**Radio-controlled concrete milling machine**

**Who and why**
- A hire company serves contractors who strip worn or contaminated concrete floors inside buildings.
- Its customers change weekly, so one person must be able to set up and service the machine on site.

**What it must do**
- Cut 400 mm wide, at least 50 mm deep in several passes.
- Cut to within 50 mm of a wall on one side.
- Deliver up to 715 N m at the cutter, and steer against up to 480 N m at any angle.
- Travel at 30 m/min or more between jobs.
- Work by radio, or with one rider of up to 120 kg steering by hand.

**Access**
- Pass a doorway 1,000 mm wide and 2,000 mm high.
- Ride in a goods lift 2,300 mm deep, rated 2,500 kg.
- Change between doorway, wall and open-floor work without lifting gear.
- Be liftable by site crane.

**Interfaces**
- Supply: 400 V three-phase, 63 A, five-pole IEC 60309 plug. Motor power: 30 kW.
- Dust extraction hose: 150 mm.

**Site and safety**
- Floors are dusty and sometimes wet.
- Openings towards the cutter follow ISO 13857.
- A stop on the machine or the radio cuts the drive power. Nothing restarts without a deliberate reset.
- Worn cutting teeth are changed on site with hand tools.

**Making it**
- 40 machines a year, from a heavy steel fabrication shop.
- No dies, moulds or casting patterns will be made for it.
- Large sheets don't fit the shop's deburring tumbler.

The designer's answer:

**A wheel where the wall is**

The wall and the doorway decide the layout. A 400 mm drum in the middle of a narrow body would leave over 200 mm uncut along the wall, so the drum goes hard against the left side. Its cut then ends 31 mm inside the machine's outermost steel. But the left rear wheel also wants to stand there. A fixed left wheel behind the drum would run in the cut and lose the floor as a depth reference. Fixed wheels well ahead of it would magnify every height error at the picks.

So I use three wheels, one steered in front and two on legs that swing. Each leg turns half round an upright pin, which moves its column 400 mm rearward and 194 mm outward. Out, the wheels stand 20 mm ahead of the drum's axis and outside the cut. Folded, they stand in bays ahead of the drum. For wall work only the left leg folds. A sideways slide would be simpler, but it can't bring the wheel forward past the drum.

Folding moves the rear support to 1,020 mm behind the front cover. With only the left leg folded I estimate the centre of mass at 850 mm, and the machine at 2,112 kg. Fifteen 12 mm plates round the front wheel make 437 kg of ballast. With a 120 kg rider and both legs folded, the centre lies at about 900 mm. Without the ballast it would reach about 1,040 mm and the machine would sit down on its tail.

**Getting 30 kW to the drum**

At 300 rpm a belt from a 1,470 rpm motor needs a ratio of 4.9. With even a 100 mm small pulley, the large one is 490 mm, bigger than the 400 mm tip circle, and it would meet the floor before the picks. Wheels, lifts and steering need compact power as well, so oil drives everything.

The drum motor takes 200 cm³ × 300 rpm = 60 l/min, and travel at 35 m/min takes about 32. A 63 cm³ piston pump at 1,470 rpm gives 93. An 8 cm³ gear pump behind it serves lifts and steering. At 250 bar the drum motor makes 200 cm³ × 25 MPa / 2π = 796 N m, or 716 at 90% efficiency. A torque limiter holds both pumps within the motor's 195 N m. The price is that at 650 N m I expect the drum to slow to about 275 rpm, with 19 kW reaching the picks. Most of the rest heats the oil, hence a 12 kW cooler in the right side.

The drum cuts upward, so 715 N m at 200 mm radius pushes the machine back with up to 3.6 kN. On dust, at a friction of 0.3, the two rear wheels would hold only about 3.3 kN. All three hold 6.2, so all three are driven.

**Legs, lifts and steering**

The worst rear wheel load comes with the left leg folded and a rider aboard, about 11 kN. Each lift cylinder, 50 mm bore at 160 bar, pushes 31 kN. It sits inside a 100 × 8 mm square tube sliding in a 130 × 6 mm column on bronze pads. A skidding wheel at 0.7 friction drags with 7.8 kN. With the frame fully raised that bends the inner tube with about 5 kN m, about 60 MPa, and presses the upper pad with about 4 MPa. The column is seamless, because a weld bead would stand in the pads' way. Shims take up tube tolerance and wear.

The same drag, 237 mm from the pivot, loads the 20 mm lock pin at 95 mm radius with 19.5 kN, or 62 MPa in shear. The pivot's bronze bushes see up to about 60 MPa, but only while locked. They turn under the leg's own weight alone.

To swing the left leg, the operator lowers the machine onto its drum and draws the wheel up. The drum ends near the centre line and can't carry the right side, so a pinned drop leg does that.

The front fork hangs from a 42CrMo4 kingpin in two tapered roller bearings. A side skid of 6.9 kN, 440 mm below the lower bearing's load centre, puts about 250 MPa into its 50 mm seat, less than half its yield strength; fatigue at the seat's sharp shoulder has still to be worked out. A 40/22 mm cylinder on a 110 mm lever turns it ±65°, where its 199 mm stroke ends. At the worse lock the arm is 45.7 mm and the rod side pulls 14.0 kN, which gives 640 N m, or 608 with 5% lost to seal friction. At ±70° the arm would shrink to 34.6 mm and leave about 460, short of the 480 needed.

**Drum and dust**

Sixty bought picks stand in welded holders on a 260 × 16 mm tube. Two welded hubs are reamed and broached in line afterwards, since welding would pull finished bores apart. If one key carried all 715 N m, it would press its hub with about 190 MPa, which S355 bears. One spherical roller bearing is fixed at the motor end. The other sits on a sleeve that slides on the shaft, so it comes away with the outer bearing plate. With the left leg folded, four screws and the drum nut release the drum sideways.

Picks are changed through a hinged rear door, held by one screw and watched by a safety switch. The door carries the 150 mm dust port, whose grid has 20 mm slots more than 240 mm from the picks. Steel skirts ride on the floor and can rise 95 mm as the drum goes down.

**Forty a year from a fabrication shop**

With no dies or patterns, the frame is laser-cut S355 and S235 plate, welded. Lug bores are reamed in line after welding. Both legs use the same pieces. Covers are 2 and 3 mm sheet, laser-cut and, where they aren't flat, bent; only the grille, with 2,352 air holes, is turret-punched. Handled edges on the large sheets are brushed while the blanks are flat, as they don't fit the tumbler. Pins, kingpin and drum shaft are turned from tempered bar, and all but the lock pins are ground at their seats.

Motors, pumps, cylinders, valves, bearings, tyres, switchgear and radio are bought. The 55 A motor starts through a soft starter and two contactors in series. The stop button, the radio's stop and the drum door drop both contactors and the valve supply, and a reset button must be pressed before they close again.

Hoses lie in level loops round each leg's pivot, so they bend rather than twist. Those to the front wheel hang 270 mm free and need less than 255 at full lock. A removable tube carries the supply cable above the machine.

The frame is welded and coated first. Ballast, fork and drum follow, then the motor with its pumps, tank, cooler, valves and electrics. The legs are built on the bench and pinned on. Front cover, hood and cable guide go on last. For service the guide turns aside, the hood hinges up and the front cover comes off by hand.

**Check against the brief**

- Cut 400 mm wide: met. Depth: met in lift travel, 65 mm, but holding it over several passes is to be tested; the pitched housing then clears the floor by only about 5 mm at its rear edge.
- Wall: met on the left, 31 mm from the outermost steel. Bowed as far as the other hoses, the folded leg's brake hose would stand about 5 mm further out, where it could chafe on the wall and burst. So its loop is tighter and lies about 3 mm inside that steel. The loops there also wear woven sleeves, which bend with them, as a slack hose can sag outward.
- Drum, 715 N m: not shown, as 716 needs 90% motor efficiency and no back pressure. The motor's maker must confirm the torque, or a larger motor is needed; then it is to be tested.
- Steering, 480 N m: met by sum, 14.0 kN × 45.7 mm × 0.95 = 608 N m at the worse lock; the torque is to be tested.
- Travel: met by flow, 35 m/min.
- Radio or rider: met. A 120 kg rider at the platform's edge puts about 70 MPa into one arm carrying it all.
- Doorway: met with both legs folded, about 900 mm wide over the cable guide's socket and 1,737 mm high with the guide fitted.
- Goods lift: met in length, about 2,020 mm with the platform folded up; it is 2,378 mm down. The estimated 2,112 kg is to be weighed.
- Changing over without lifting gear: the means are there; the hand effort on a 116 kg leg is to be tested.
- Crane: two front eyes and two 2 t rear rings are there; the lift is to be tested.
- Supply, 30 kW and hose: met, with a 63 A five-pole inlet for about 56 A, a 30 kW motor and a 150 mm port.
- ISO 13857: met at the dust port, where 20 mm slots ask 120 mm; missed at the rear and motor side, where only rubber flaps close the 136 mm under the steel and a hand can push them aside. Rigid guards that follow the floor must be added there. The gaps at the skirts are to be checked on uneven floors.
- Stop and reset: provided, to be tested.
- Dust and wet: the cabinet has a door seal and cable glands; its protection isn't shown and is to be tested.
- Service by one person: not shown for the drum, which weighs about 90 kg; a cradle to draw it out on must be added.
- Tooth change: the rear door gives access; turning the drum by hand to reach all sixty picks is to be tested.
- Forty a year without dies, moulds or patterns: met.

No switch watches the leg lock pins, so the operator must check their clips. That isn't enough, as a leg left unlocked can swing away and drop the machine, so a safe changeover is missed: before release, switches must block travel, drum and lifts until both legs are pinned. A switch at the pin's head alone won't do, as in mid-swing the pin can drop in beside the lug and hold nothing. How to sense pin and lug together in both of a leg's places, and how to lead that to the safety relay, has to be worked out; the model doesn't yet have these switches.

Some weak spots stay open. Where the floor's slope changes along the run, the side skirt leans on the front one after about 3° of tilt, so it needs more room there. With the left leg folded, its height errors grow about one and a half times at the drum's left end. On later passes that wheel runs in the earlier cut and the front tyre on its edge, so the depth must be reset for each pass; the buyer has yet to say whether that will do.

design.py (build123d, millimetres) builds the pieces and their assembly, and ends with product, the parts list, where each made piece names the folder of its shop programs. Part 1 of 5:

FILE: design.py
"""Radio-controlled electro-hydraulic concrete milling machine, 400 mm cut, 30 kW.

x runs to the right seen from the front, y rearward from the front cover, z up from the floor."""
import math
from collections import defaultdict
from contextlib import contextmanager
from functools import cache
from itertools import combinations

from build123d import *


# ---------------------------------------------------------------- sizes: front cover and ballast
HALF, NOSE, CORNER = 420, 300, 100  # half the width, half the flat front, depth of the chamfered corners
COVER_T, COVER_LOW, COVER_TOP, COVER_LIP = 3, 468, 1260, 25
TONGUE = ((146, COVER_LOW), (107, 418))  # stands on the ballast, which brings the knobs' holes in line
PEG, PEG_D = (50, 17), 6  # along the chamfer and behind it: the cover's lip hooks over a peg on each side
OPENING = ((81, 578), (99, 552), (253, 552), (275, 1180), (96, 1180), (80, 1154))
KNOB_S, KNOB_Z = 115, (603, 863, 1123)  # _S: along the chamfer
HAND_S, HAND_Z, HAND_W = 52, (1028, 1179), 34
GRILLE_T, GRILLE_SIZE, GRILLE_Z = 1.5, (580, 684), 866
GRILLE_HOLE, GRILLE_PITCH, GRILLE_COUNT = 8, (13, 11.25), (42, 56)
GRILLE_STUDS = [(x, z) for x in (-200, 0, 200) for z in (-329, 329)]
BALLAST_T, BALLAST_PLATES, BALLAST_NOSE, BALLAST_CORNER = 12, 15, 227, 185
BALLAST_END, WHEEL_WELL = 570, 410
BALLAST_BOLTS = [(s * x, y) for s in (1, -1) for x, y in ((290, 140), (120, 520))]

# ---------------------------------------------------------------- sizes: frame
DECK_Z, DECK_T, DECK_END = 418, 12, 760
DECK_TOP = DECK_Z + DECK_T
SIDE, SIDE_T, PANEL_T = 412, 8, 2  # outer face of the side covers, their frames, the covers
POST_T, POST_S, EYE_Z, EYE_HOLE = 15, (94, 152), 1320, 36
RING_S, RING_Z, REAR_RING = 76, 448, (383, 1392)
FRONT_FRAME_Y, FRONT_FRAME_T, FRONT_FRAME_HALF = 15, 8, 294
TIE_Z, TIE_T = 1240, 8
SPINE_X, SPINE_T, SPINE_TOP = 173, 12, 640  # side members
FLOOR_Z, FLOOR_T, FLOOR_Y = 500, 12, 1180
FLOOR_TOP = FLOOR_Z + FLOOR_T
WING_Y, WING_T = 886, 6  # front walls of the leg bays
PORTAL_Y, PORTAL_T, REAR_HALF, REAR_T = 1343, 8, 404, 6
TOP_Z, TOP_T, TOP_END = 1505, 15, 1440
WALL_Y, CONSOLE_SLOPE, CONSOLE_T, CONSOLE_L = 1898, 30, 3, 536  # rear wall and console
COOLER_Y, SIDE_WINDOW = 446, 266  # the oil cooler stands in the right side frame
SIDE_SCREWS = [(y, z) for y in (136, 744) for z in (520, 880, 1238)]
REAR_SCREWS = [(y, z) for y in (1384, 1862) for z in (545, 865, 1185)]
CONSOLE_SCREWS = (60, 270, 480)  # down the slope
CONSOLE_GAP, CONSOLE_SHIM_W = 1, 26  # room at each side of the frame, which a shim pack fills under the screws

# ---------------------------------------------------------------- sizes: hood and lamp
HOOD_T, HOOD_LOW, HOOD_FRONT, BROW_Z = 2, 1265, 2, 1312
CREASE, HOOD_REAR, SHOULDER = (299, 150, 1344), (370, 1338, 1522), (SIDE, 885, 1416)
NOTCH_X, NOTCH_Y, NOTCH_LOW = -165, (885, 1120), 1300  # over the folded left leg
BOX_HALF, BOX_TOP, BOX_END, BOX_DEPTH = 83, 1390, 452, 110
LAMP_Y, LAMP_Z, LAMP_HALF, LAMP_H, GUARD_T = 12, 1338, 73, 70, 1.5
LAMP_SCREWS, GUARD_SCREWS, LAMP_TILT = ((-18, 62), (18, 62)), ((-19, 34), (19, 34)), (30, 62, -40)
HINGE_X, HINGE_Y, HINGE_Z, HINGE_W, LEAF = 230, 1341, 1531, 66, 28
HINGE_SCREWS, RIB_T = (-20, 20), 8
STAY_LOW, STAY_HIGH, HOOD_OPEN = (905, 1220), (1110, 1455), 50  # its weight keeps the hood shut, and the gas spring takes over once it is lifted

# ---------------------------------------------------------------- sizes: steering and front wheel
KING_Y, FRONT_R, TYRE_W, STEER = 270, 185, 127, 65
CHEEK_X, CHEEK_T, CROWN_Z, CROWN_T = 74, 10, 390, 20
AXLE_END, AXLE_FLANGE_T, CHEEK_LOW = 108, 18, 56
AXLE_BOLTS = [(a, b) for a in (-34, 34) for b in (-25, 25)]
FRONT_RIM, REAR_RIM, RIM_WALL, DISC_T, BAND_T = 290, 240, 12, 12, 5
LOW_BEARING, HIGH_BEARING, KING_BEARING_W = 440, 500, 20
LEVER_Z, LEVER_T, LEVER_R, RAM_PIN_D, ANCHOR = 540, 25, 110, 20, (50, 800)
EYE_D, EYE_PLAY, RAM_SEAT_L = 25, 0.5, 23  # a steering pin's journal alone sets the eye's end play; its seat ends short of the rolled plate's far face
KING_NIPPLE, KING_BODY = 480, 104
KING_TOP, KING_FOOT_T, KING_FLANGE_T, HOSE_HOLE_X = 579, 14, 18, 135
KING_POCKET_D, KING_POCKET_H = 8.1, 3  # the angle sensor's diametral magnet stands half out of the steel, which would short its field
EYE_H, ANGLE_Z, BRACKET_T, ANGLE_SCREWS = 30, 600, 3, [(-14, 26), (14, 26)]

# ---------------------------------------------------------------- sizes: rear legs, about the column's axis, guard toward +x
PIVOT, REACH, LOCK_R, BOSS_R = (395, 1220), (97, 200), 95, 28
COLUMN, COLUMN_WALL, COLUMN_Z, CAP_T = 130, 6, (503, 1215), 12
INNER, INNER_WALL, INNER_TOP, TUBE_R, TUBE_PLAY = 100, 8, 1000, 12, 1.5
SWING_Z, SWING_T, SWING_TAIL, LUG_T, COLLAR = (613, 925), 30, 113, 25, 3
LUG_Z = (SWING_Z[0] + SWING_T + COLLAR, SWING_Z[1] - COLLAR - 1 - LUG_T)
PIN_D, BUSH_D, LOCK_D, LOCK_HOLE, LIFT_PIN_D, LIFT_HOLE = 30, 36, 20, 20.5, 20, 20.25
LOCK_L, CLIP_Z, CLIP_D, CLIP_HOLE = 74, 63.5, 3.6, 4  # a spring clip under the lug keeps the lock pin in
PIN_END, PIN_WASHER = {12: 23, 20: 34}, {12: 6, 20: 8}  # by thread
FOOT_Z, FOOT_T, FOOT_HALF, FOOT_X = 335, 15, 100, (-60, 115)
FENDER, FENDER_T, CARRIER_T = (152, 243), 6, 15
GUARD_END, GUARD_LOW, GUARD_CHEEK_T = 264, 94, 8
REAR_R, WHEEL_X = 150, 30
LOWER, RAISE = 105, 95  # lift: 65 into the floor, and 135 clear of it
LIFT_PINS = (380, 1180)
PAD_T, LOW_PAD, HIGH_PAD, LOW_PAD_Z, HIGH_PAD_Z = 7.8, (100, 92), (70, 64), 556, 962
LOW_SHIM, HIGH_SHIM = 1, 0.5  # shim packs take up the tubes' tolerance and wear: 0.2 of play a side below, 0.7 in the column's raw bore
PAD_NIPPLE, WIPER_T = 28, 6
LOW_PAD_SCREWS = [(a, b) for a in (-41, 41) for b in (-38, 38)]
HIGH_PAD_SCREWS = [(-18, 0), (18, 0)]
HATCH_Z, HATCH_T = 1122, 4
HATCH_SCREWS = [(a, b) for a in (-38, 38) for b in (-85, 0, 85)]
DOUBLER_W, DOUBLER_T, DOUBLER_Z = 60, 6, (510, 848)
ACCESS_Z, LIFT_HOSE_Z, ACCESS_D = 1160, 1131, 50
DEPTH_ROD, DEPTH_ROD_L, MAGNET_T, WHEEL_HOSE_Z = (-33, -33), 390, 6, 552
MOTOR_BOLTS = [(a, b) for a in (-66, 66) for b in (-47, 47)]

STAND, STAND_TUBE, STAND_LEG, STAND_WALL = (320, 1590), 60, 50, 4  # the drop leg that carries the right side while that leg is swung
STAND_DROP, STAND_LOW, STAND_PIN_Z, STAND_FOOT, STAND_FOOT_T = 145, 215, 285, 100, 8

# ---------------------------------------------------------------- sizes: drum, all
DRUM_X, DRUM_Y, DRUM_Z, CUT, TIP_R = -193, 1440, 240, 400, 200
DRUM_D, DRUM_WALL, DRUM_L, HUB_L, HUB_X, HUB_SEAT = 260, 16, 394, 60, (-305, -125), 230
PICKS, PICK_STEP, PICK_SPAN, PICK_SKEW, ATTACK = 60, 132, 342, 30, 45
OUTER_WALL, INNER_WALL_X, WALL_LOW, PLATE_T = (-400, -388), (10, 30), 136, 12  # the walls clear the floor with the drum 65 deep
WRAP_T, WRAP_R, WRAP_CHAMFER = 8, 225, 100
JAMB_T, JAMB_W, LINTEL = 12, 36, (368, 450)  # frame of the door through which the picks are changed
DRUM_HINGE_Z, DRUM_DOOR_OPEN, DRUM_LATCH, DOOR_SWITCH, DOOR_LEAD = (240, 370), 110, (-370, 290), (-60, 434), (-130, 1675)
DUST_D, DUST_WALL, DUST_Z, GRID_T, GRID_SLOT = 150, 3, 235, 4, 20  # takes a 150 extraction hose
FLAP_T, FLAP_Z, FLAP_SCREW_Z, FLAP_SCREWS, STRIP_T, STRIP_W = 6, (35, 159), 148, (-175, -100, 100, 175), 6, 22
SPLAY, SPLAY_Z, SPLAY_L, SPLAY_SCREWS, SEAT_T = 30, 165, 172, (125, 200), 8  # the motor side flap leans outward, so the floor folds it away from the picks
SKIRT_T, SKIRT_Z, SKIRT_RISE, SKIRT_PITCH = 6, (15, 345), 95, 3  # the skirts meet the floor before the picks do, and ride up with the depth
SKIRT_GUIDES, SKIRT_GUIDE_D, SKIRT_FLANGE_D, SKIRT_PLAY = [(a, 260 - DRUM_Z) for a in (-150, 150)], 20, 40, 0.5
SKIRT_SWAY, SKIRT_ACCESS_D = 10, 29  # _SWAY: room to tilt, in the second slot and between the two skirts
PLATE_SCREWS, DOWELS, DOWEL_D = [(y, z) for y in (-205, 205) for z in (-86, 200)], [(-165, 205), (165, 205)], 10
SPIGOT_D, MOTOR_FLANGE, HUB_DISC, THREAD_END, FLOAT_FLANGE, LID_PILOT = 140, 215, 24, 18, 14, 90
SHAFT_D, STUB_D, FIXED_X, FLOAT_X, SPLINE_X = 60, 40, -25, -386, (-7, 38)
FIXED_NIPPLE = (38, 54)  # along the drum, and degrees up from the rear
SPLINE_D, SPLINE_CORE = 40, 35.8  # DIN 5480 40 x 2 x 30 x 18, flank-centred, 9H/8f, on the drum motor and the front axle
KING_TEETH, SPLINE_PLAY = (1.25, 33), 0.25  # module and number, between the kingpin and its own lever
SPLINE_ANGLE = 25

MOTOR_Z, MOTOR_FACE, MOTOR_H, BELL_L = 905, 852, 200, 188  # IEC frame 200L, B35
MOTOR_FEET = [(x, MOTOR_FACE - 133 - y) for y in (0, 305) for x in (-159, 159)]
BEARER_T = 20
TANK_X, TANK_Y, TANK_SIZE, TANK_T, TANK_PLATE, TANK_TOP = -303, 462, (190, 524), 3, 10, 1270
TANK_SCREWS = [(x, y) for x in (-60, 60) for y in (-277, 277)]
FILTER_Y, BREATHER, LEVEL, SUCTION, BOSS_T = 160, (-40, 55), (-40, -20), (565, 602), 12
DRAIN_Y, CASE_DRAINS, ELBOW = 190, [(45, 45), (45, -20)], (60, 85)
BAFFLE_Z, BAFFLE_L = 850, 380  # returning oil runs forward over the baffle and back under it
LID_Y, LID_SIZE, LID_OPENING, LID_T, GASKET_T = -158, (172, 186), (122, 136), 4, 2
LID_SCREWS = [(x, y) for x in (-74, 0, 74) for y in (-81, 0, 81) if x or y]
COOLER_SCREWS = [(x, z) for x in (-282, 282) for z in (610, 870, 1130)]
VALVE_X, VALVE_Y, VALVE_SCREWS = {"Lift valve": -260, "Drum valve": 0, "Travel valve": 260}, 1600, [(x, y) for x in (-110, 110) for y in (-40, 40)]
CABINET_HALF, CABINET_Y, CABINET_Z = 350, 1692, (600, 1215)
DOOR_X, DOOR_Z, DOOR_OPENING = -100, 890, (480, 500)
DOOR_SCREWS = [(x, z) for x in (-262, 0, 262) for z in (-272, 0, 272) if x or z]
DOOR_LAP, SEAL_W, SEAL_T = 32, 10, 3  # the rim stops the door with the seal squeezed by a third
PANEL_SCREWS = [(x, z) for x in (-215, 215) for z in (-225, 225)]
RAIL_Y, RAIL_SCREWS, BOARD_Y, BOARD_H, EARTH = (120, -50), (-204, 204), -180, 12, (-110, 222)
EARTH_STUDS = [(x, 1855) for x in (110, 30, -50)]  # in the cabinet's roof: for the inlet, the mounting plate and the motor
BOARD_SIZE, BOARD_SCREWS = (160, 100), [(x, y) for x in (-75, 0, 75) for y in (-45, 45)]
BOARD_T, PLUGS = 1.6, {"lift": (-52, -40), "travel": (-22, -40), "drum": (20, -40), "sensors": (50, -40), "supply": (-56, 38), "starter": (-22, 40), "radio": (20, 40), "display": (50, 40)}
INLET, ISOLATOR, BUFFER = (255, 1090), (255, 955), (255, 830)
INLET_SCREWS = [(a, b) for a in (-42, 42) for b in (-42, 42)]
ISOLATOR_SCREWS = [(a, b) for a in (-24, 24) for b in (-24, 24)]
POWER_GLAND, SIGNAL_GLANDS = (190, 1175), [(165 + 22 * k, 730 + 40 * k) for k in range(8)] + [(231, 695)]
JUNCTION_Z, JUNCTION_SCREWS = 1180, (-105, 105)
LEG_SWITCH = (1020, 628)
WHEEL_S, WHEEL_H, WHEEL_D = 130, 115, 364  # steering wheel: down the console, above it, across
UNIT_SCREWS = [(a, b) for a in (-29, 29) for b in (-29, 29)]
DISPLAY, DISPLAY_SCREWS, STOP, RESET, REMOTE = (-190, 400), (-88, 88), (-320, 230), (-320, 140), (190, 410)
REMOTE_MAGNETS = [(x, y) for x in (-85, 0, 85) for y in (-35, 35)]
STEP_PIVOT, STEP_HALF, STEP_T, TREAD_T, STEP_END = (1965, 470), 340, 12, 4, 2356
STEP_PIN_D, STEP_HOLE, STEP_GAP = 20, 20.25, 1
GUIDE_Y, GUIDE_D, SOCKET_D, GUIDE_WALL, SOCKET_T, BOTTOM_T = 827, 42.4, 48.3, 2.6, 10, 6
SOCKET_Z, GUIDE_Z, GUIDE_BEND, GUIDE_ARM, GUIDE_TURN, CLAMP_Z = (1040, 1508), 1712, 110, 880, 4.7, 1190
INDEX_HOLES, INDEX_D = 6, 8.5  # the knob's stud enters one of these holes in the guide tube
SOCKET_SCREWS = [(GUIDE_Y + y, z) for y in (-38, 38) for z in (1070, 1225)]

TIGHT, PUSH, SLIDING = 0.02, 0.01, 0.08  # on the diameter: bearing seats m5 and N7; h6 under the cone that is adjusted; the drum's hubs
KEYWAY = {40: (12, 3.3), 60: (18, 4.4)}  # DIN 6885: width and depth in the hub, by bore

S355, S235, DC01, CRMO, BRONZE = "structural steel S355", "mild steel S235", "steel DC01", "alloy steel 42CrMo4", "phosphor bronze"
ORANGE, BLACK, GREY, ZINC, OILED = "#ff6a13 paint", "#17171a paint", "#3c3d45 paint", "zinc steel", "blackened steel"
X, Y, Z = Vector(1, 0, 0), Vector(0, 1, 0), Vector(0, 0, 1)
CUT_OUT = Mode.SUBTRACT
SIDES = (1, -1)


def sin(degrees):
    return math.sin(math.radians(degrees))


def cos(degrees):
    return math.cos(math.radians(degrees))


def circle_of(count, diameter, first=0):
    """Points of a bolt circle."""
    return [(diameter / 2 * cos(first + 360 * k / count), diameter / 2 * sin(first + 360 * k / count)) for k in range(count)]


def moved(points, x, y):
    return [(a + x, b + y) for a, b in points]


KING_BOLTS, CROWN_BOLTS = circle_of(6, 148, 30), circle_of(6, 86)
FRONT_WHEEL_BOLTS, REAR_WHEEL_BOLTS = circle_of(8, 218), circle_of(5, 98, 90)
DRUM_MOTOR_BOLTS, HOUSING_KEEPERS, FLOAT_BOLTS = circle_of(5, 185, 90), circle_of(2, 185, 0), circle_of(4, 148, 45)
BELL_BOLTS, PUMP_BOLTS, FILTER_BOLTS = circle_of(4, 350, 45), circle_of(2, 181), circle_of(2, 116, 90)  # IEC FF350; SAE C
CHAMFER = Vector(HALF - NOSE, CORNER, 0).normalized()


# ---------------------------------------------------------------- features that the pieces share
def outline(*points, mode=Mode.ADD):
    """A polygon in the open sketch; a third number rounds that corner."""
    turn = sum(a[0] * b[1] - b[0] * a[1] for a, b in zip(points, points[1:] + points[:1]))
    face = Face(Wire.make_polygon([p[:2] for p in points[::1 if turn > 0 else -1]]))
    for p in points:
        if len(p) > 2:
            face = face.fillet_2d(p[2], [face.vertices().sort_by_distance(p[:2])[0]])
    add(face, mode=mode)


def both(*points):
    """The right half of an outline, and its mirror image."""
    return (*points, *((-p[0], *p[1:]) for p in reversed(points)))


def window(x, y, r=0, mode=CUT_OUT):
    """A rectangle between two x and two y in the open sketch."""
    outline(*((a, b, r)[:3 if r else 2] for a, b in ((x[0], y[0]), (x[1], y[0]), (x[1], y[1]), (x[0], y[1]))), mode=mode)


def holes(d, *points):
    with Locations(*points):
        Circle(d / 2, mode=CUT_OUT)


def block(x, y, z, r=0, mode=Mode.ADD):
    """A box between two x, two y and two z in the open part, its edges along z rounded by r."""
    (x0, x1), (y0, y1), (z0, z1) = sorted(x), sorted(y), sorted(z)
    box = Solid.make_box(x1 - x0, y1 - y0, z1 - z0, Plane((x0, y0, z0)))
    add(box.fillet(r, box.edges().filter_by(Axis.Z)) if r else box, mode=mode)


def rod(d, start, end, mode=Mode.ADD):
    way = Vector(end) - Vector(start)
    add(Solid.make_cylinder(d / 2, way.length, Plane(start, z_dir=way)), mode=mode)


def drilled(d, points, z0, z1):
    """Holes along z in the open part."""
    add([Solid.make_cylinder(d / 2, abs(z1 - z0), Plane((x, y, min(z0, z1)))) for x, y in points], mode=CUT_OUT)


def countersunk(size, points, z, way):
    """Seats for ISO 10642 heads in the face at z, which looks along way."""
    r = 1.12 * size + 0.1
    add([Solid.make_cone(r, size / 2, r - size / 2, Plane((x, y, z), z_dir=(0, 0, -way))) for x, y in points], mode=CUT_OUT)


def hexagon(across, z0, z1, mode=Mode.ADD):
    face = Face(Wire.make_polygon([(x, y, z0) for x, y in circle_of(6, across / cos(30))]))
    add(Solid.extrude(face, (0, 0, z1 - z0)), mode=mode)


def section(*points):
    """A face of (radius, z) points, to revolve about z."""
    return Face(Wire.make_polygon([(r, 0, z) for r, z in points]))


def stepped(z, *steps, bore=(), edge=0.5):
    """The section of a turned piece from z up: (diameter, z at which it ends), outside and in the bore; outer corners are chamfered."""
    def line(rows):
        return [Vector(d / 2, h) for (d, top), low in zip(rows, [z, *(row[1] for row in rows)]) for h in (low, top)]
    corners, points = line(steps) + line(bore or [(0, steps[-1][1])])[::-1], []
    for a, b, c in zip(corners[-1:] + corners, corners, corners[1:] + corners[:1]):
        cut = min(edge, 0.45 * (a - b).length, 0.45 * (c - b).length)
        outer = cut and b.X > 0 and (b - a).cross(c - b).Z > 0
        points += [b + (a - b).normalized() * cut, b + (c - b).normalized() * cut] if outer else [b]
    return section(*((p.X, p.Y) for p in points))


def key(width, length, origin, out, depth, mode=Mode.ADD):
    """A round-ended DIN 6885 key or its seat, along z, from origin outward."""
    straight = length / 2 - width / 2
    ends = [Edge.make_three_point_arc((s * straight, -s * width / 2), (s * length / 2, 0), (s * straight, s * width / 2)) for s in SIDES]
    sides = [Edge.make_line((s * straight, s * width / 2), (-s * straight, s * width / 2)) for s in SIDES]
    add(Solid.extrude(Plane(origin, Z, out) * Face(Wire(ends + sides)), Vector(out) * depth), mode=mode)


def keyway(bore, z0, z1):
    width, depth = KEYWAY[bore]
    block((0, bore / 2 + depth), (-width / 2, width / 2), (z0, z1), mode=CUT_OUT)


def spline(module, teeth, play=0.0):  # each flank is five straights, and the play takes up their error
    """The outline of an involute spline; with play, that of its hub."""
    pitch = module * teeth / 2
    involute = lambda r: (a := math.acos(min(1, pitch * cos(SPLINE_ANGLE) / r)), math.degrees(math.tan(a) - a))[1]
    radii = [pitch + module * k + play for k in (-1.25, -0.8, -0.4, 0, 0.5, 1)]
    flank = [(r, 90 / teeth + involute(pitch + play) - involute(r) + math.degrees(play / 2 / r)) for r in radii]
    tooth = [(r, -a) for r, a in flank] + flank[::-1]
    return Face(Wire.make_polygon([(r * cos(a + 360 * k / teeth), r * sin(a + 360 * k / teeth)) for k in range(teeth) for r, a in tooth]))


def din_5480(hub):  # each flank is four straights
    """The outline of shaft W 40 x 2 x 30 x 18, or of its hub N 40: stub teeth, 4.18 thick on the pitch circle of 36."""
    pitch, thick = 18, 4.18 + 0.06 * hub
    involute = lambda r: (a := math.acos(pitch * cos(30) / r), math.tan(a) - a)[1]
    flank = [(r, math.degrees(thick / 2 / pitch + involute(pitch) - involute(r))) for r in (17.8, 18, 18.6, 19.2, 19.8, 20)[hub:5 + hub]]
    tooth = [(r, -a) for r, a in flank] + flank[::-1]
    return Face(Wire.make_polygon([(r * cos(a + 20 * k), r * sin(a + 20 * k)) for k in range(18) for r, a in tooth]))


NIPPLE_TAP = 8


def grease_way(mouth, along, depth):
    """A drilling in the open part, tapped M6 for a nipple."""
    for d, length in ((6, NIPPLE_TAP), (5, depth)):
        rod(d, Vector(mouth) - along, Vector(mouth) + along * length, CUT_OUT)


def folded(t, r, out, *facets):
    """Sheet behind flat facets, bent with inside radius r wherever two share an edge; out: the side that the first one faces."""
    rings = [[Vector(p) for p in facet] for facet in facets]
    edges = lambda ring: list(zip(ring, ring[1:] + ring[:1]))
    normal = lambda ring: sum((a.cross(b) for a, b in edges(ring)), Vector()).normalized()
    if normal(rings[0]).dot(Vector(out)) < 0:
        rings[0].reverse()
    bends = []
    for i, j in combinations(range(len(rings)), 2):
        for a, b in edges(rings[i]):
            if (a, b) in edges(rings[j]):
                rings[j].reverse()
            if (b, a) in edges(rings[j]):
                bends.append((i, j, a, b))
    faces, arcs, solids = [Face(Wire.make_polygon(ring)) for ring in rings], [], []
    for i, j, a, b in bends:
        along = (b - a).normalized()
        angle = math.degrees(math.atan2(normal(rings[i]).cross(normal(rings[j])).dot(along), normal(rings[i]).dot(normal(rings[j]))))
        radius = r + t if angle > 0 else -r
        starts = [n.cross(along) * s * radius * math.tan(math.radians(angle / 2)) for n, s in ((normal(rings[i]), 1), (normal(rings[j]), -1))]
        for k, back in zip((i, j), starts):
            p, q = a - along * t, b + along * t
            faces[k] = faces[k].cut(Face(Wire.make_polygon([p - back, q - back, q + back, p + back]))).face()
        arcs.append((i, j, a, along, (b - a).length, angle, radius, starts))
    for i, j, a, along, length, angle, radius, starts in arcs:
        spans = [[s for v in faces[k].vertices() if (d := Vector(v) - a - back).cross(along).length < 1e-4 and -t - 0.01 < (s := d.dot(along)) < length + t + 0.01] for k, back in zip((i, j), starts)]
        p, q = (a + starts[0] + along * s for s in (max(map(min, spans)), min(map(max, spans))))
        n = normal(rings[i])
        solids.append(Solid.revolve(Face(Wire.make_polygon([p, q, q - n * t, p - n * t])), abs(angle), Axis(p - n * radius, along * math.copysign(1, angle))))
    solids += [Solid.extrude(face, normal(ring) * -t) for face, ring in zip(faces, rings)]
    return solids[0].fuse(*solids[1:], tol=1e-4).solid()


def profile(t, r, out, x, *points):
    """Sheet between two x, bent along a line of (y, z) points."""
    return folded(t, r, out, *([(x[0], *a), (x[1], *a), (x[1], *b), (x[0], *b)] for a, b in zip(points, points[1:])))


PIECES = {}


def made(name, material, finish, **more):
    def listed(make):
        PIECES[name] = {"folder": make.__name__[5:], "material": material, "finish": finish, **more}
        return cache(make)
    return listed


def bought(name, sold_as, grams, finish, material="steel", **more):
    def listed(make):
        PIECES[name] = {"bought": sold_as, "grams": grams, "finish": finish, "material": material, **more}
        return cache(make)
    return listed


PITCH = {3: 0.5, 4: 0.7, 5: 0.8, 6: 1, 8: 1.25, 10: 1.5, 12: 1.75, 16: 2, 20: 2.5}


def thread(d, start, end, male=False, pitch=None):
    return {"male": male, "d": d, "pitch": pitch or PITCH[d], "from": list(start), "to": list(end)}


def tapped(d, points, z0, z1):
    return [thread(d, (x, y, z0), (x, y, z1)) for x, y in points]


# ---------------------------------------------------------------- standard parts
SPANNER = {6: 10, 8: 13, 10: 16, 12: 18, 16: 24, 20: 30}
SOCKET = {3: 2, 4: 2.5, 5: 3, 6: 4, 8: 5, 10: 6, 12: 8, 16: 10}
CAP_HEAD = {5: 8.5, 6: 10, 8: 13, 10: 16, 12: 18, 16: 24}
HEX_HEAD = {6: 4, 8: 5.3, 10: 6.4, 12: 7.5, 16: 10, 20: 12.5}
BUTTON_HEAD = {3: 5.7, 4: 7.6, 5: 9.5, 6: 10.5, 8: 14, 10: 17.5}
NUT = {6: (5.2, 7), 12: (10.8, 14.4), 16: (14.8, 19.6), 20: (18, 24)}
WASHER = {6: (6.4, 12, 1.6), 12: (13, 24, 2.5), 20: (21, 37, 3)}
STANDOFF = {3: 4.2, 6: 8.7}


@cache
def make_standard(name):
    """Screws, nuts, washers and press-in parts by their ISO names."""
    kind, size = name.split()
    d, length = (*map(int, size.lstrip("M").split("x")), 0)[:2]
    r = d / 2
    shank = [(0, -length), (r - 0.1 * d, -length), (r, 0.1 * d - length)]
    with BuildPart() as part:
        if kind == "ISO4762":
            revolve(section(*shank, (r, 0), (CAP_HEAD[d] / 2, 0), (CAP_HEAD[d] / 2, 0.9 * d), (CAP_HEAD[d] / 2 - 0.1 * d, d), (0, d)), Axis.Z)
            hexagon(0.8 * d, 0.45 * d, d, CUT_OUT)
        elif kind == "ISO7380":
            head = BUTTON_HEAD[d] / 2
            revolve(section(*shank, (r, 0), (head, 0), (head, 0.08 * d), (0.8 * head, 0.34 * d), (0.48 * head, 0.55 * d), (0, 0.55 * d)), Axis.Z)
            hexagon(SOCKET[d], 0.15 * d, d, CUT_OUT)
        elif kind == "ISO10642":
            revolve(section(*shank, (r, -0.62 * d), (1.12 * d, 0), (0, 0)), Axis.Z)
            hexagon(SOCKET[d], -0.4 * d, 0, CUT_OUT)
        elif kind == "ISO4017":
            revolve(section(*shank, (r, 0), (0, 0)), Axis.Z)
            hexagon(SPANNER[d], 0, HEX_HEAD[d])
        elif kind in ("ISO4032", "ISO7040"):
            hexagon(SPANNER[d], 0, NUT[d][0])
            if kind == "ISO7040":
                rod(0.92 * SPANNER[d], (0, 0, NUT[d][0]), (0, 0, NUT[d][1]))
            drilled(d, [(0, 0)], 0, 2 * d)
        elif kind == "ISO7089":
            revolve(stepped(0, WASHER[d][1:], bore=[WASHER[d][::2]], edge=0), Axis.Z)
        elif kind == "STANDOFF":
            revolve(stepped(0, (STANDOFF[d], length), bore=[(d, length)], edge=0), Axis.Z)
        elif kind == "ISO2338":
            revolve(stepped(0, (d, length), edge=0.1 * d), Axis.Z)
        else:
            rod(d, (0, 0, 0), (0, 0, -length if kind == "FOOT" else length))
    return part.part


def ring(bore, outside, width):
    """A bearing ring or shaft seal, standing on z = 0."""
    with BuildPart() as part:
        revolve(stepped(0, (outside, width), bore=[(bore, width)], edge=0.8), Axis.Z)
    return part.part


def thin_nut(size):
    with BuildPart() as part:
        hexagon(size + 6, 0, 5)
        drilled(size, [(0, 0)], 0, 5)
    return part.part


def locknut(bore, outside, width):
    with BuildPart() as part:
        revolve(stepped(0, (outside, width), bore=[(bore, width)]), Axis.Z)
        with Locations((0, 0, width / 2)), PolarLocations(outside / 2, 4):
            Box(5, 6, width, mode=CUT_OUT)
    return part.part


def shoulder_screw(d, length, size, reach):
    with BuildPart() as part:
        revolve(stepped(-length - reach, (size, -length), (d - 0.04, 0), (1.5 * d, 0.7 * d)), Axis.Z)
        hexagon(d / 2, 0.2 * d, 0.7 * d, CUT_OUT)
    return part.part


def parallel_key(width, height, length):
    with BuildPart() as part:
        key(width, length, (0, 0, 0), X, height)
    return part.part


def headed_pin(d, grip, size, seat=None):
    """A pin with its head on z = 0 and a thread for a nut at the far end; the head has two flats. seat: diameter, distance from the head and length of a thinner step."""
    far_end = [(size, -seat[1] - seat[2]), (seat[0] - 0.05, -seat[1])] if seat else [(size, -grip)]
    with BuildPart() as part:
        revolve(stepped(-grip - PIN_END[size], *far_end, (d - 0.05, 0), (1.4 * d, 8), edge=0.5 if seat else 1), Axis.Z)
        for s in SIDES:
            block((s * 0.6 * d, s * d), (-d, d), (2, 8), mode=CUT_OUT)
    return part.part


@bought("Grease nipple", "flush grease nipple DIN 3405 A M6", 2, ZINC, threads=[thread(6, (0, 0, 0), (0, 0, -5.5), True)])
def make_grease_nipple():
    with BuildPart() as part:
        revolve(stepped(-5.5, (6, 0)), Axis.Z)
        hexagon(7, 0, 3)
        drilled(2.5, [(0, 0)], 1.5, 3)
    return part.part


# ---------------------------------------------------------------- frame, one MAG weldment
@made("Deck", S355, ORANGE)
def make_deck():
    with BuildPart() as part:
        with BuildSketch():
            outline(*both((NOSE, COVER_T + 1), (SIDE, 97), (SIDE, DECK_END)))
            holes(120.4, (0, KING_Y))
            holes(50, *((s * HOSE_HOLE_X, KING_Y) for s in SIDES))  # hose ways
            holes(40, (TANK_X, TANK_Y + DRAIN_Y))  # oil drain
            holes(22, *BALLAST_BOLTS)
            holes(12, *moved(KING_BOLTS, 0, KING_Y))
            holes(10, *moved(TANK_SCREWS, TANK_X, TANK_Y))
        extrude(amount=DECK_T)
    return part.part


@made("Floor", S355, ORANGE)
def make_floor():
    with BuildPart() as part:
        with BuildSketch():
            outline(*both((SPINE_X + SPINE_T, DECK_END), (SPINE_X + SPINE_T, FLOOR_Y, 20), (REAR_HALF, FLOOR_Y, 20), (REAR_HALF, WALL_Y)))
            window((275, 385), (1360, 1408), 20)  # hose way to the drum motor
            holes(30, DOOR_LEAD)
            holes(44, ANCHOR)  # for the socket wrench
            holes(10, *(p for x in VALVE_X.values() for p in moved(VALVE_SCREWS, x, VALVE_Y)))
        extrude(amount=FLOOR_T)
    return part.part


@made("Side member", S355, ORANGE)
def make_side_member():
    with BuildPart() as part:
        with BuildSketch():
            outline((130, DECK_TOP), (DECK_END, DECK_TOP), (DECK_END, FLOOR_TOP), (PORTAL_Y, FLOOR_TOP), (PORTAL_Y, COVER_TOP), (WING_Y - WING_T, COVER_TOP),
                    (WING_Y - WING_T, SPINE_TOP, 10), (670, SPINE_TOP), (630, 555, 20), (500, 555, 20), (460, SPINE_TOP), (235, SPINE_TOP, 20), (130, 470, 20))
            holes(30, (PIVOT[1], JUNCTION_Z))
            holes(6, *moved(ANGLE_SCREWS, KING_Y, ANGLE_Z))
            holes(12, LEG_SWITCH)
            holes(8, STAY_LOW)
        extrude(amount=SPINE_T)
    return part.part


@made("Bay wall", S235, ORANGE)
def make_bay_wall():
    with BuildPart() as part:
        add(profile(WING_T, 8, Y, (0, SIDE - PANEL_T - SIDE_T - SPINE_X - SPINE_T), (WING_Y, COVER_TOP), (WING_Y, FLOOR_Z), (DECK_END, FLOOR_Z), (DECK_END, DECK_TOP)))
    return part.part


@made("Side frame", S355, ORANGE)
def make_side_frame():
    front = on_chamfer(1, POST_S[1], 0, COVER_T + POST_T)[1]
    with BuildPart() as part:
        with BuildSketch():
            outline((front, DECK_TOP), (DECK_END, DECK_TOP), (DECK_END, FLOOR_Z), (WING_Y, FLOOR_Z), (WING_Y, COVER_TOP), (front, COVER_TOP))
            window((COOLER_Y - SIDE_WINDOW, COOLER_Y + SIDE_WINDOW), (555, 1185), 30)
            holes(6, *SIDE_SCREWS)
            holes(8, *SOCKET_SCREWS)
            holes(9, *moved(COOLER_SCREWS, COOLER_Y, 0))
        extrude(amount=SIDE_T)
        countersunk(8, moved(COOLER_SCREWS, COOLER_Y, 0), SIDE_T, 1)
    return part.part


@made("Corner post", S355, ORANGE)
def make_corner_post():
    near, far = POST_S
    with BuildPart() as part:
        with BuildSketch():
            outline((8, DECK_TOP), (far - 7, DECK_TOP), (far - 7, COVER_LOW), (far, COVER_LOW + 12), (far, EYE_Z), (near, EYE_Z), (near, 490, 20), (8, 490, 5))
            with Locations(((near + far) / 2, EYE_Z)):
                Circle((far - near) / 2)
                Circle(EYE_HOLE / 2, mode=CUT_OUT)
            holes(8, *((KNOB_S, z) for z in KNOB_Z))
        extrude(amount=POST_T)
    return part.part


@made("Front frame", S355, ORANGE)
def make_front_frame():
    with BuildPart() as part:
        with BuildSketch():
            window((-FRONT_FRAME_HALF, FRONT_FRAME_HALF), (DECK_TOP, TIE_Z), mode=Mode.ADD)
            window((-270, 270), (545, 1190), 12)
        extrude(amount=FRONT_FRAME_T)
    return part.part


@made("Front tie", S355, ORANGE)
def make_front_tie():  # braces the lifting posts and the front frame
    wall, back, inside = SIDE - PANEL_T - SIDE_T, FRONT_FRAME_Y + FRONT_FRAME_T - 1, COVER_T + POST_T
    corner = lambda along, depth: on_chamfer(1, along, 0, depth)[:2]
    with BuildPart() as part:
        with BuildSketch():
            outline(*both(corner(0, 10), corner(POST_S[0] - 14, 10), corner(POST_S[0] - 4, inside), corner((wall - corner(0, inside)[0]) / CHAMFER.X, inside),
                          (wall, 160), (wall - 30, 160), (FRONT_FRAME_HALF + 3, 70), (FRONT_FRAME_HALF + 3, back)))
        extrude(amount=TIE_T)
    return part.part


@made("Portal", S355, ORANGE)
def make_portal():
    with BuildPart() as part:
        with BuildSketch():
            window((-REAR_HALF, REAR_HALF), (FLOOR_TOP, TOP_Z), mode=Mode.ADD)
            window((-150, 150), (540, 1120), 30)
            window((-150, 150), (1250, 1440), 30)
            for s in SIDES:
                for z in (WHEEL_HOSE_Z, LIFT_HOSE_Z):
                    window((s * 192, s * 320), (z - 28, z + 28), 20)
            holes(6, *((x, JUNCTION_Z) for x in JUNCTION_SCREWS))
        extrude(amount=PORTAL_T)
    return part.part


def console_z(y):
    return TOP_Z - (y - TOP_END) * math.tan(math.radians(CONSOLE_SLOPE))


CONSOLE = Plane((0, TOP_END + 1, console_z(TOP_END + 1)), X, (0, sin(CONSOLE_SLOPE), cos(CONSOLE_SLOPE)))
CONSOLE_DROP = 22


@made("Rear frame", S355, ORANGE)
def make_rear_frame():
    front, back = PORTAL_Y + PORTAL_T, WALL_Y - REAR_T
    with BuildPart() as part:
        with BuildSketch():
            outline((front, FLOOR_TOP), (back, FLOOR_TOP), (back, console_z(back)), (TOP_END, TOP_Z), (front, TOP_Z))
            window((1404, 1842), (565, 1165), 30)
            holes(6, *REAR_SCREWS, *((p.Y, p.Z) for s in CONSOLE_SCREWS for p in [CONSOLE.from_local_coords((0, s, -CONSOLE_DROP))]))
        extrude(amount=REAR_T)
    return part.part


@made("Rear wall", S355, ORANGE)
def make_rear_wall():
    half = REAR_HALF - PANEL_T
    with BuildPart() as part:
        with BuildSketch():
            window((-half, half), (FLOOR_TOP, math.floor(console_z(WALL_Y))), mode=Mode.ADD)
            with Locations((DOOR_X, DOOR_Z)):
                RectangleRounded(*DOOR_OPENING, 8, mode=CUT_OUT)
            holes(6, *moved(DOOR_SCREWS, DOOR_X, DOOR_Z), *moved(INLET_SCREWS, *INLET))
            holes(76, INLET)
            holes(14, ISOLATOR)
            holes(5.5, *moved(ISOLATOR_SCREWS, *ISOLATOR))
            holes(6, BUFFER)
        extrude(amount=REAR_T)
    return part.part


ANTENNA = (0, 1385)


@made("Top bar", S355, ORANGE)
def make_top_bar():
    with BuildPart() as part:
        with BuildSketch():
            window((-REAR_HALF, REAR_HALF), (PORTAL_Y, TOP_END), mode=Mode.ADD)
            holes(6, *((s * HINGE_X + x, HINGE_Y + LEAF) for s in SIDES for x in HINGE_SCREWS))
            holes(16, ANTENNA)
        extrude(amount=TOP_T)
    return part.part


LUG_NIPPLE = BOSS_R - 3


@made("Swing lug", S355, ORANGE)
def make_swing_lug():
    root, half = SPINE_X + SPINE_T - PIVOT[0], LOCK_R + BOSS_R
    with BuildPart() as part:
        with BuildSketch():
            outline((root, -half), (BOSS_R, -half, BOSS_R), (BOSS_R, half, 18), (root, half))
            holes(BUSH_D, (0, 0))
            holes(LOCK_HOLE, (0, LOCK_R), (0, -LOCK_R))
            holes(130, (-115, 0))
            window((LUG_NIPPLE, BOSS_R + 5), (-9, 9), 2)
        extrude(amount=LUG_T)
        rod(6, (0, 0, LUG_T / 2), (BOSS_R, 0, LUG_T / 2), CUT_OUT)
    return part.part


@made("Motor bearer", S355, ORANGE)
def make_motor_bearer():
    with BuildPart() as part:
        with BuildSketch():
            RectangleRounded(400, 80, 8)
            holes(16, *((x, 0) for x, _ in MOTOR_FEET[:2]))
        extrude(amount=BEARER_T)
    return part.part


@made("Steering anchor", S355, ORANGE)
def make_steering_anchor():
    with BuildPart() as part:
        with BuildSketch():
            Rectangle(2 * SPINE_X, 64)
            holes(RAM_PIN_D, (ANCHOR[0], 0))
        extrude(amount=LEVER_T)
    return part.part


@bought("Lashing ring", "weld-on lifting and lashing ring 2 t", 520, ORANGE)
def make_lashing_ring():  # the ring swings in its saddle; here they are one
    with BuildPart() as part:
        with BuildSketch(Plane.XZ):
            outline(*both((40, 5, 12), (40, 82, 39)))
            outline(*both((26, 19, 5), (26, 68, 25)), mode=CUT_OUT)
        extrude(amount=7.5, both=True)
        fillet(part.edges().group_by(Axis.Y)[0] + part.edges().group_by(Axis.Y)[-1], 4)
        with BuildSketch(Plane.YZ):
            outline(*both((18, 0), (18, 26, 16)))
        extrude(amount=20, both=True)
    return part.part


@made("Ballast plate", S235, GREY)
def make_ballast_plate():
    with BuildPart() as part:
        with BuildSketch():
            outline(*both((BALLAST_NOSE, 0), (HALF, BALLAST_CORNER), (HALF, BALLAST_END, 20)))
            holes(WHEEL_WELL, (0, KING_Y))
            holes(22, *BALLAST_BOLTS)
        extrude(amount=BALLAST_T)
    return part.part


# ---------------------------------------------------------------- covers
def on_chamfer(s, along, z, depth=0):
    """A point on the right (s = 1) or left chamfer."""
    return (s * (NOSE + along * CHAMFER.X - depth * CHAMFER.Y), along * CHAMFER.Y + depth * CHAMFER.X, z)


@made("Front cover", DC01, ORANGE)
def make_front_cover():
    top, notch, width = COVER_TOP, COVER_TOP - 10, math.hypot(HALF - NOSE, CORNER)
    face = both(*TONGUE[::-1], (NOSE, COVER_LOW), (NOSE, notch), (NOSE - 6, notch), (NOSE - 6, top), (150, top), (150, notch), (64, notch), (64, top))
    facets = [[(x, 0, z) for x, z in face], [(-64, 0, top), (64, 0, top), (64, COVER_LIP, top), (-64, COVER_LIP, top)]]
    for s in SIDES:
        facets.append([(s * 150, 0, top), (s * (NOSE - 6), 0, top), (s * (NOSE - 13), COVER_LIP, top), (s * 150, COVER_LIP, top)])
        facets.append([on_chamfer(s, *p) for p in ((0, COVER_LOW), (width, COVER_LOW), (width, top), (92, top), (92, notch), (87, notch), (87, top), (6, top), (6, notch), (0, notch))])
        facets.append([on_chamfer(s, *p) for p in ((6, top), (87, top), (87, top, COVER_LIP), (13, top, COVER_LIP))])
    low, high, half = *HAND_Z, HAND_W / 2
    with BuildPart() as part:
        add(folded(COVER_T, 3, -Y, *facets))
        with BuildSketch(Plane.XZ):
            outline(*both(*((x, z, 8) for x, z in OPENING)))
        extrude(amount=-COVER_T, mode=CUT_OUT)
        for s in SIDES:
            with BuildSketch(Plane(on_chamfer(s, 0, 0), (s * CHAMFER.X, CHAMFER.Y, 0), (CHAMFER.Y, -s * CHAMFER.X, 0))):
                outline(*((HAND_S + a, z, 5) for a, z in ((0, low - 2), (half, low + 14), (half, high - 14), (0, high + 2), (-half, high - 14), (-half, low + 14))))
                with Locations(*((KNOB_S, z) for z in KNOB_Z)):
                    Circle(5)
            extrude(amount=COVER_T + 1, both=True, mode=CUT_OUT)
        drilled(PEG_D + 1.5, [on_chamfer(s, PEG[0], 0, PEG[1])[:2] for s in SIDES], top - COVER_T, top)
    return part.part


@bought("Cover peg", "plain weld pin ISO 13918 US 6 x 12", 3, ORANGE)
def make_cover_peg():
    with BuildPart() as part:
        revolve(stepped(0, (PEG_D + 1.5, 0.8), (PEG_D, COVER_TOP - TIE_Z - TIE_T), edge=0.3), Axis.Z)
    return part.part


def grille_holes():
    (across, up), (columns, rows) = GRILLE_PITCH, GRILLE_COUNT
    return [((i + j % 2 / 2 - (columns - 0.5) / 2) * across, (j - (rows - 1) / 2) * up) for j in range(rows) for i in range(columns)]


@made("Grille", DC01, "#2b2b2f paint")
def make_grille():
    rims = [Wire.make_circle(GRILLE_HOLE / 2, Plane((x, y, 0))) for x, y in grille_holes() + GRILLE_STUDS]
    return Solid.extrude(Face(Wire.make_rect(*GRILLE_SIZE), rims), Z * GRILLE_T)


@bought("Weld stud", "weld stud ISO 13918 M6 x 12", 3, "steel", threads=[thread(6, (0, 0, 1), (0, 0, 12), True)])
def make_weld_stud():
    with BuildPart() as part:
        revolve(section((0, 0), (3.75, 0), (3.75, 0.8), (3, 0.8), (3, 11.4), (2.4, 12), (0, 12)), Axis.Z)
    return part.part


@bought("Star knob", "star knob 40, stainless, stud M8 x 16", 70, "#e4e6ea paint", "stainless steel", threads=[thread(8, (0, 0, 0), (0, 0, -16), True)])
def make_star_knob():
    with BuildPart() as part:
        with BuildSketch(Plane.XY.offset(16)):
            Circle(20.5)
            holes(12, *circle_of(6, 44, 30))
        extrude(amount=13)
        fillet(part.edges().filter_by(Axis.Z), 2.5)
        revolve(stepped(-16, (8, 0), (18, 17)), Axis.Z)
        drilled(14, [(0, 0)], 27.5, 29)
    return part.part


def vents(x, z, columns, rows, pitch=(110, 26)):
    with Locations((x, z)), GridLocations(*pitch, columns, rows):
        SlotOverall(90, 10, mode=CUT_OUT)


def side_cover(*slots):
    with BuildPart() as part:
        with BuildSketch():
            window((120, DECK_END), (COVER_LOW, COVER_TOP - 2), 6, Mode.ADD)
            holes(7, *SIDE_SCREWS)
            vents(*slots)
        extrude(amount=PANEL_T)
    return part.part


@made("Side cover", DC01, ORANGE)
def make_side_cover():
    return side_cover(440, 1040, 4, 8)


@made("Cooler cover", DC01, ORANGE)
def make_cooler_cover():  # 0.145 m2 of slots for the cooler's exhaust
    return side_cover(COOLER_Y, COOLER_Z, 5, 33, (102, 17))


@made("Rear cover", DC01, ORANGE)
def make_rear_cover():
    with BuildPart() as part:
        with BuildSketch():
            window((1368, 1878), (529, 1201), 6, Mode.ADD)
            holes(7, *REAR_SCREWS)
            vents(1623, 1060, 3, 5)
        extrude(amount=PANEL_T)
    return part.part


# ---------------------------------------------------------------- hood
HOOD_SLOPE = (HOOD_REAR[2] - CREASE[2]) / (HOOD_REAR[1] - CREASE[1])

FLANK = (Vector(HOOD_REAR) - Vector(CREASE)).cross(Vector(SHOULDER) - Vector(CREASE))


def roof(x, y):
    return (x, y, CREASE[2] + (y - CREASE[1]) * HOOD_SLOPE)


def ridge(s, y):
    return roof(s * (CREASE[0] + (y - CREASE[1]) * (HOOD_REAR[0] - CREASE[0]) / (HOOD_REAR[1] - CREASE[1])), y)


def flank(s, x, y):
    return (s * x, y, CREASE[2] - (FLANK.X * (x - CREASE[0]) + FLANK.Y * (y - CREASE[1])) / FLANK.Z)


ROOF = Plane(roof(0, HINGE_Y - LEAF), X, (0, -HOOD_SLOPE, 1))
LEAF_SCREWS = [(s * HINGE_X + x, 0) for s in SIDES for x in HINGE_SCREWS]


@made("Hood", DC01, ORANGE)
def make_hood():
    crease, rear, (near, far), box, brow = CREASE[1], HOOD_REAR[1], NOTCH_Y, BOX_HALF + 0.1, CREASE[0] - 1.5
    nose = lambda s: [roof(s * box, BOX_END + 0.5), roof(s * box, crease), roof(s * brow, crease), roof(s * brow, crease + 6), ridge(s, crease + 6)]
    facets = [[*nose(1), ridge(1, rear), ridge(-1, rear), ridge(-1, far), roof(NOTCH_X, far), roof(NOTCH_X, near), ridge(-1, near), *nose(-1)[::-1]]]
    skirt = lambda a, b: [a, b, (*b[:2], HOOD_LOW), (*a[:2], HOOD_LOW)]
    for s, end in ((1, rear), (-1, near)):
        lip = [(s * box, HOOD_FRONT, BROW_Z), (s * brow, HOOD_FRONT, BROW_Z)]
        corner = [flank(s, *on_chamfer(1, along, 0, 2.5)[:2]) for along in (1, 76)]
        facets += [[roof(s * box, crease), roof(s * brow, crease), *lip[::-1]], skirt(*lip)]
        facets.append([ridge(s, crease + 6), ridge(s, end), flank(s, SIDE, end), flank(s, SIDE, 215), flank(s, 402, 205), flank(s, 402, 134), flank(s, 354, 94), *corner[::-1]])
        facets += [skirt(flank(s, SIDE, 215), flank(s, SIDE, end)), skirt(*corner)]
    facets += [[ridge(-1, far), ridge(-1, rear), flank(-1, SIDE, rear), flank(-1, SIDE, far)], skirt(flank(-1, SIDE, far), flank(-1, SIDE, rear))]
    with BuildPart() as part:
        add(folded(HOOD_T, 2, Z, *facets))
        with BuildSketch(ROOF), Locations(*LEAF_SCREWS):
            Circle(3.5)
        extrude(amount=HOOD_T + 1, both=True, mode=CUT_OUT)
    return part.part


def notch_wall(y):
    with BuildPart() as part:
        with BuildSketch():
            outline((NOTCH_X, NOTCH_LOW), roof(NOTCH_X, y)[::2], ridge(-1, y)[::2], flank(-1, SIDE, y)[::2], (-SIDE, NOTCH_LOW))
        extrude(amount=HOOD_T)
    return part.part


@made("Notch front wall", DC01, ORANGE)
def make_notch_front_wall():
    return notch_wall(NOTCH_Y[0])


@made("Notch rear wall", DC01, ORANGE)
def make_notch_rear_wall():
    return notch_wall(NOTCH_Y[1])


@made("Notch inner wall", DC01, ORANGE)
def make_notch_inner_wall():
    near, far = NOTCH_Y[0] + HOOD_T, NOTCH_Y[1] - HOOD_T
    with BuildPart() as part:
        with BuildSketch():
            outline((near, NOTCH_LOW), (far, NOTCH_LOW), roof(0, far)[1:], roof(0, near)[1:])
        extrude(amount=HOOD_T)
    return part.part


@made("Hood rib", S235, ORANGE)
def make_hood_rib():
    under = lambda y, drop=0: (y, roof(0, y)[2] - HOOD_T * math.hypot(1, HOOD_SLOPE) - drop)
    with BuildPart() as part:
        with BuildSketch():
            outline(under(260), under(1330), under(1330, 20), (STAY_HIGH[0], STAY_HIGH[1] - 20, 40), under(260, 15))
            holes(8, STAY_HIGH)
        extrude(amount=RIB_T)
    return part.part


@made("Lamp box", DC01, ORANGE)
def make_lamp_box():
    side = ((0, BOX_TOP), (BOX_END, BOX_TOP), (BOX_END, BOX_TOP - 25), (BOX_DEPTH + 20, HOOD_LOW), (0, HOOD_LOW))
    with BuildPart() as part:
        add(folded(HOOD_T, 2, Z, [(x, y, BOX_TOP) for x, y in both((BOX_HALF, 0), (BOX_HALF, BOX_END))], *([(s * BOX_HALF, y, z) for y, z in side] for s in SIDES)))
    return part.part


@made("Lamp shelf", DC01, "#3a1410 paint")
def make_lamp_shelf():
    half = BOX_HALF - HOOD_T - 0.1
    with BuildPart() as part:
        add(profile(HOOD_T, 2, -Z, (-half, half), (0, HOOD_LOW), (BOX_DEPTH, HOOD_LOW), (BOX_DEPTH, BOX_TOP - 2 * HOOD_T)))
        drilled(7, LAMP_SCREWS, HOOD_LOW, HOOD_LOW + HOOD_T)
        rod(12, (0, BOX_DEPTH, LAMP_Z - 20), (0, BOX_DEPTH - HOOD_T, LAMP_Z - 20), CUT_OUT)
    return part.part


LAMP_FOOT, LAMP_BODY = HOOD_LOW + HOOD_T - LAMP_Z, LAMP_H / 2 - GUARD_T
LAMP = "LED work lamp 24 V 15 W"


@bought("Lamp", LAMP, 560, "#101012 paint", "aluminium",
        threads=tapped(6, LAMP_SCREWS, LAMP_FOOT, LAMP_FOOT + 14) + tapped(4, GUARD_SCREWS, LAMP_BODY, LAMP_BODY - 10) + [thread(6, LAMP_TILT, Vector(LAMP_TILT) - X * 14)])
def make_lamp():
    with BuildPart() as part:
        block((-68, 68), (22, 70), (-LAMP_BODY, LAMP_BODY), 4)
        with Locations((0, 77, 0)), GridLocations(12, 0, 10, 1):
            Box(3, 14, 56)
        block((-30, 30), (50, 74), (LAMP_FOOT, 4 - LAMP_BODY), 3)
        block((-56, 56), (22, 26), (-16, 16), mode=CUT_OUT)
        drilled(6, LAMP_SCREWS, LAMP_FOOT, LAMP_FOOT + 14)
        drilled(4, GUARD_SCREWS, LAMP_BODY, LAMP_BODY - 10)
        rod(6, LAMP_TILT, Vector(LAMP_TILT) - X * 14, CUT_OUT)
    return part.part


@bought("Lamp optics", LAMP, 15, "chrome", "PC")
def make_lamp_optics():
    with BuildPart() as part:
        block((-27, 27), (25, 26), (-0.6, 0.6))
        for x in (-27, 0, 27):
            rod(11, (x, 20, 0), (x, 26, 0))
    return part.part


@made("Lamp guard", DC01, "#2b2b2f paint")
def make_lamp_guard():
    half = LAMP_H / 2
    with BuildPart() as part:
        add(profile(GUARD_T, 1.5, Z, (-LAMP_HALF, LAMP_HALF), (45, half), (LAMP_Y, half), (LAMP_Y, -half), (45, -half)))
        with BuildSketch(Plane.XZ.offset(-LAMP_Y)):
            row = lambda count, z: [(18 * (i - (count - 1) / 2), z) for i in range(count)]
            with Locations(*row(7, 19), *row(6, 3.5), *row(7, -12)):
                RegularPolygon(8.8, 6, rotation=30)
            with Locations(*row(6, -25), (-63, -25), (63, -25)):
                SlotOverall(13, 4)
        extrude(amount=-GUARD_T, mode=CUT_OUT)
        drilled(4.5, GUARD_SCREWS, half, half - GUARD_T)
    return part.part


HINGE = "screw-on hinge 66 x 80, zinc, black"


@bought("Hinge fixed leaf", HINGE, 110, BLACK, "zinc")
def make_hinge_fixed_leaf():
    seat, half = TOP_Z + TOP_T - HINGE_Z, HINGE_W / 2
    with BuildPart() as part:
        block((-half, half), (3, LEAF + 12), (seat, seat + 6))
        rod(16, (-half, 0, 0), (half, 0, 0))
        block((-16.3, 16.3), (-11, 11), (-11, 11), mode=CUT_OUT)
        rod(8, (-half, 0, 0), (half, 0, 0))
        drilled(6.6, [(x, LEAF) for x in HINGE_SCREWS], seat, 0)
    return part.part


@bought("Hinge moving leaf", HINGE, 100, BLACK, "zinc")
def make_hinge_moving_leaf():
    seat = Plane(ROOF.origin - Vector(0, HINGE_Y, HINGE_Z), X, ROOF.z_dir)
    with BuildPart() as part:
        with BuildSketch(seat):
            outline(*both((HINGE_W / 2, -12, 4), (HINGE_W / 2, 15), (16, 15), (16, 24)))
            holes(6.6, *((x, 0) for x in HINGE_SCREWS))
        extrude(amount=6)
        rod(16, (-16, 0, 0), (16, 0, 0))
        rod(8.1, (-16, 0, 0), (16, 0, 0), CUT_OUT)
    return part.part


STAY = "gas spring 22/10, 800 N, stroke 200, with a lock that catches when it is fully out"
STAY_L = math.dist(STAY_LOW, STAY_HIGH)
STAY_OPEN = (HINGE_Y + (STAY_HIGH[0] - HINGE_Y) * cos(HOOD_OPEN) + (STAY_HIGH[1] - HINGE_Z) * sin(HOOD_OPEN),
             HINGE_Z - (STAY_HIGH[0] - HINGE_Y) * sin(HOOD_OPEN) + (STAY_HIGH[1] - HINGE_Z) * cos(HOOD_OPEN))
STAY_STROKE = math.dist(STAY_LOW, STAY_OPEN) - STAY_L


@bought("Gas spring tube", STAY, 330, BLACK)
def make_gas_spring_tube():
    with BuildPart() as part:
        revolve(stepped(5, (12, 14), (22, STAY_STROKE + 50), bore=[(0, 24), (18, STAY_STROKE + 38), (10.1, STAY_STROKE + 50)]), Axis.Z)
        rod(20, (-12, 0, 0), (12.8, 0, 0))
        rod(10.05, (-12, 0, 0), (12.8, 0, 0), CUT_OUT)
    return part.part


@bought("Gas spring rod", STAY, 220, "chrome")
def make_gas_spring_rod():
    with BuildPart() as part:
        revolve(stepped(28, (17.9, 38), (10, STAY_L - 6)), Axis.Z)
        rod(20, (-12, 0, STAY_L), (12.8, 0, STAY_L))
        rod(10.05, (-12, 0, STAY_L), (12.8, 0, STAY_L), CUT_OUT)
    return part.part


@bought("Stay screw", "shoulder screw ISO 7379 10 x 25, M8", 26, OILED, threads=[thread(8, (0, 0, -25), (0, 0, -38), True)])
def make_stay_screw():
    return shoulder_screw(10, 25, 8, 13)


@bought("Antenna", "low-profile antenna 2.4 GHz, stud M16", 60, "black plastic", "ABS", threads=[thread(16, (0, 0, 0), (0, 0, -18), True, 1.5)])
def make_antenna():
    with BuildPart() as part:
        revolve(stepped(-18, (16, 0), (44, 15), edge=1.5), Axis.Z)
    return part.part


# ---------------------------------------------------------------- steering and front wheel
@made("Fork crown", S355, BLACK)
def make_fork_crown():
    with BuildPart() as part:
        with BuildSketch():
            RectangleRounded(2 * (CHEEK_X + CHEEK_T + 6), 160, 5)
            holes(50.4, (0, 0))
            holes(11, *CROWN_BOLTS)
        extrude(amount=CROWN_T)
    return part.part


@made("Fork cheek", S355, BLACK)
def make_fork_cheek():
    slot, top = SPLINE_D / 2 + 0.5, CROWN_Z - FRONT_R
    with BuildPart() as part:
        with BuildSketch():
            outline(*both((72, top), (72, -CHEEK_LOW, 26), (slot, -CHEEK_LOW, 3), (slot, 0)))
            holes(2 * slot, (0, 0))
            holes(10, *AXLE_BOLTS)
        extrude(amount=CHEEK_T)
    return part.part


@made("Axle flange", S355, BLACK)
def make_axle_flange():
    length = AXLE_END - CHEEK_X - CHEEK_T
    with BuildPart() as part:
        revolve(stepped(0, (104, AXLE_FLANGE_T), (62, length), bore=[(SPLINE_CORE, length)]), Axis.Z)
        extrude(din_5480(True), length, mode=CUT_OUT)  # 600 N m bear on the flanks of the two flanges with 30 MPa
        drilled(11, AXLE_BOLTS, 0, length)
    return part.part


KING_FOOT, SPACER_Z, KING_SPLINE = CROWN_Z + CROWN_T, HIGH_BEARING + KING_BEARING_W, (LEVER_Z, LEVER_Z + LEVER_T - 1)


@made("Kingpin", CRMO, OILED, threads=[thread(35, (0, 0, LEVER_Z + LEVER_T + 2), (0, 0, KING_TOP), True, 1.5)])
def make_kingpin():  # seats for bearings 32010 and 32009
    with BuildPart() as part:
        revolve(stepped(KING_FOOT - 8, (50, KING_FOOT), (110, KING_FOOT + KING_FOOT_T), (62, LOW_BEARING), (50 + TIGHT, LOW_BEARING + KING_BEARING_W + 2), (48, HIGH_BEARING - 3),
                        (45 - PUSH, SPACER_Z + 3), (38, LEVER_Z + 5), (32.5, LEVER_Z + LEVER_T + 2), (35, KING_TOP)), Axis.Z)
        drilled(KING_POCKET_D, [(0, 0)], KING_TOP - KING_POCKET_H, KING_TOP)
        extrude(Plane.XY.offset(KING_SPLINE[0]) * spline(*KING_TEETH), KING_SPLINE[1] - KING_SPLINE[0])
        drilled(10, CROWN_BOLTS, KING_FOOT, KING_FOOT + KING_FOOT_T)
    return part.part


CUP_W = 15.5
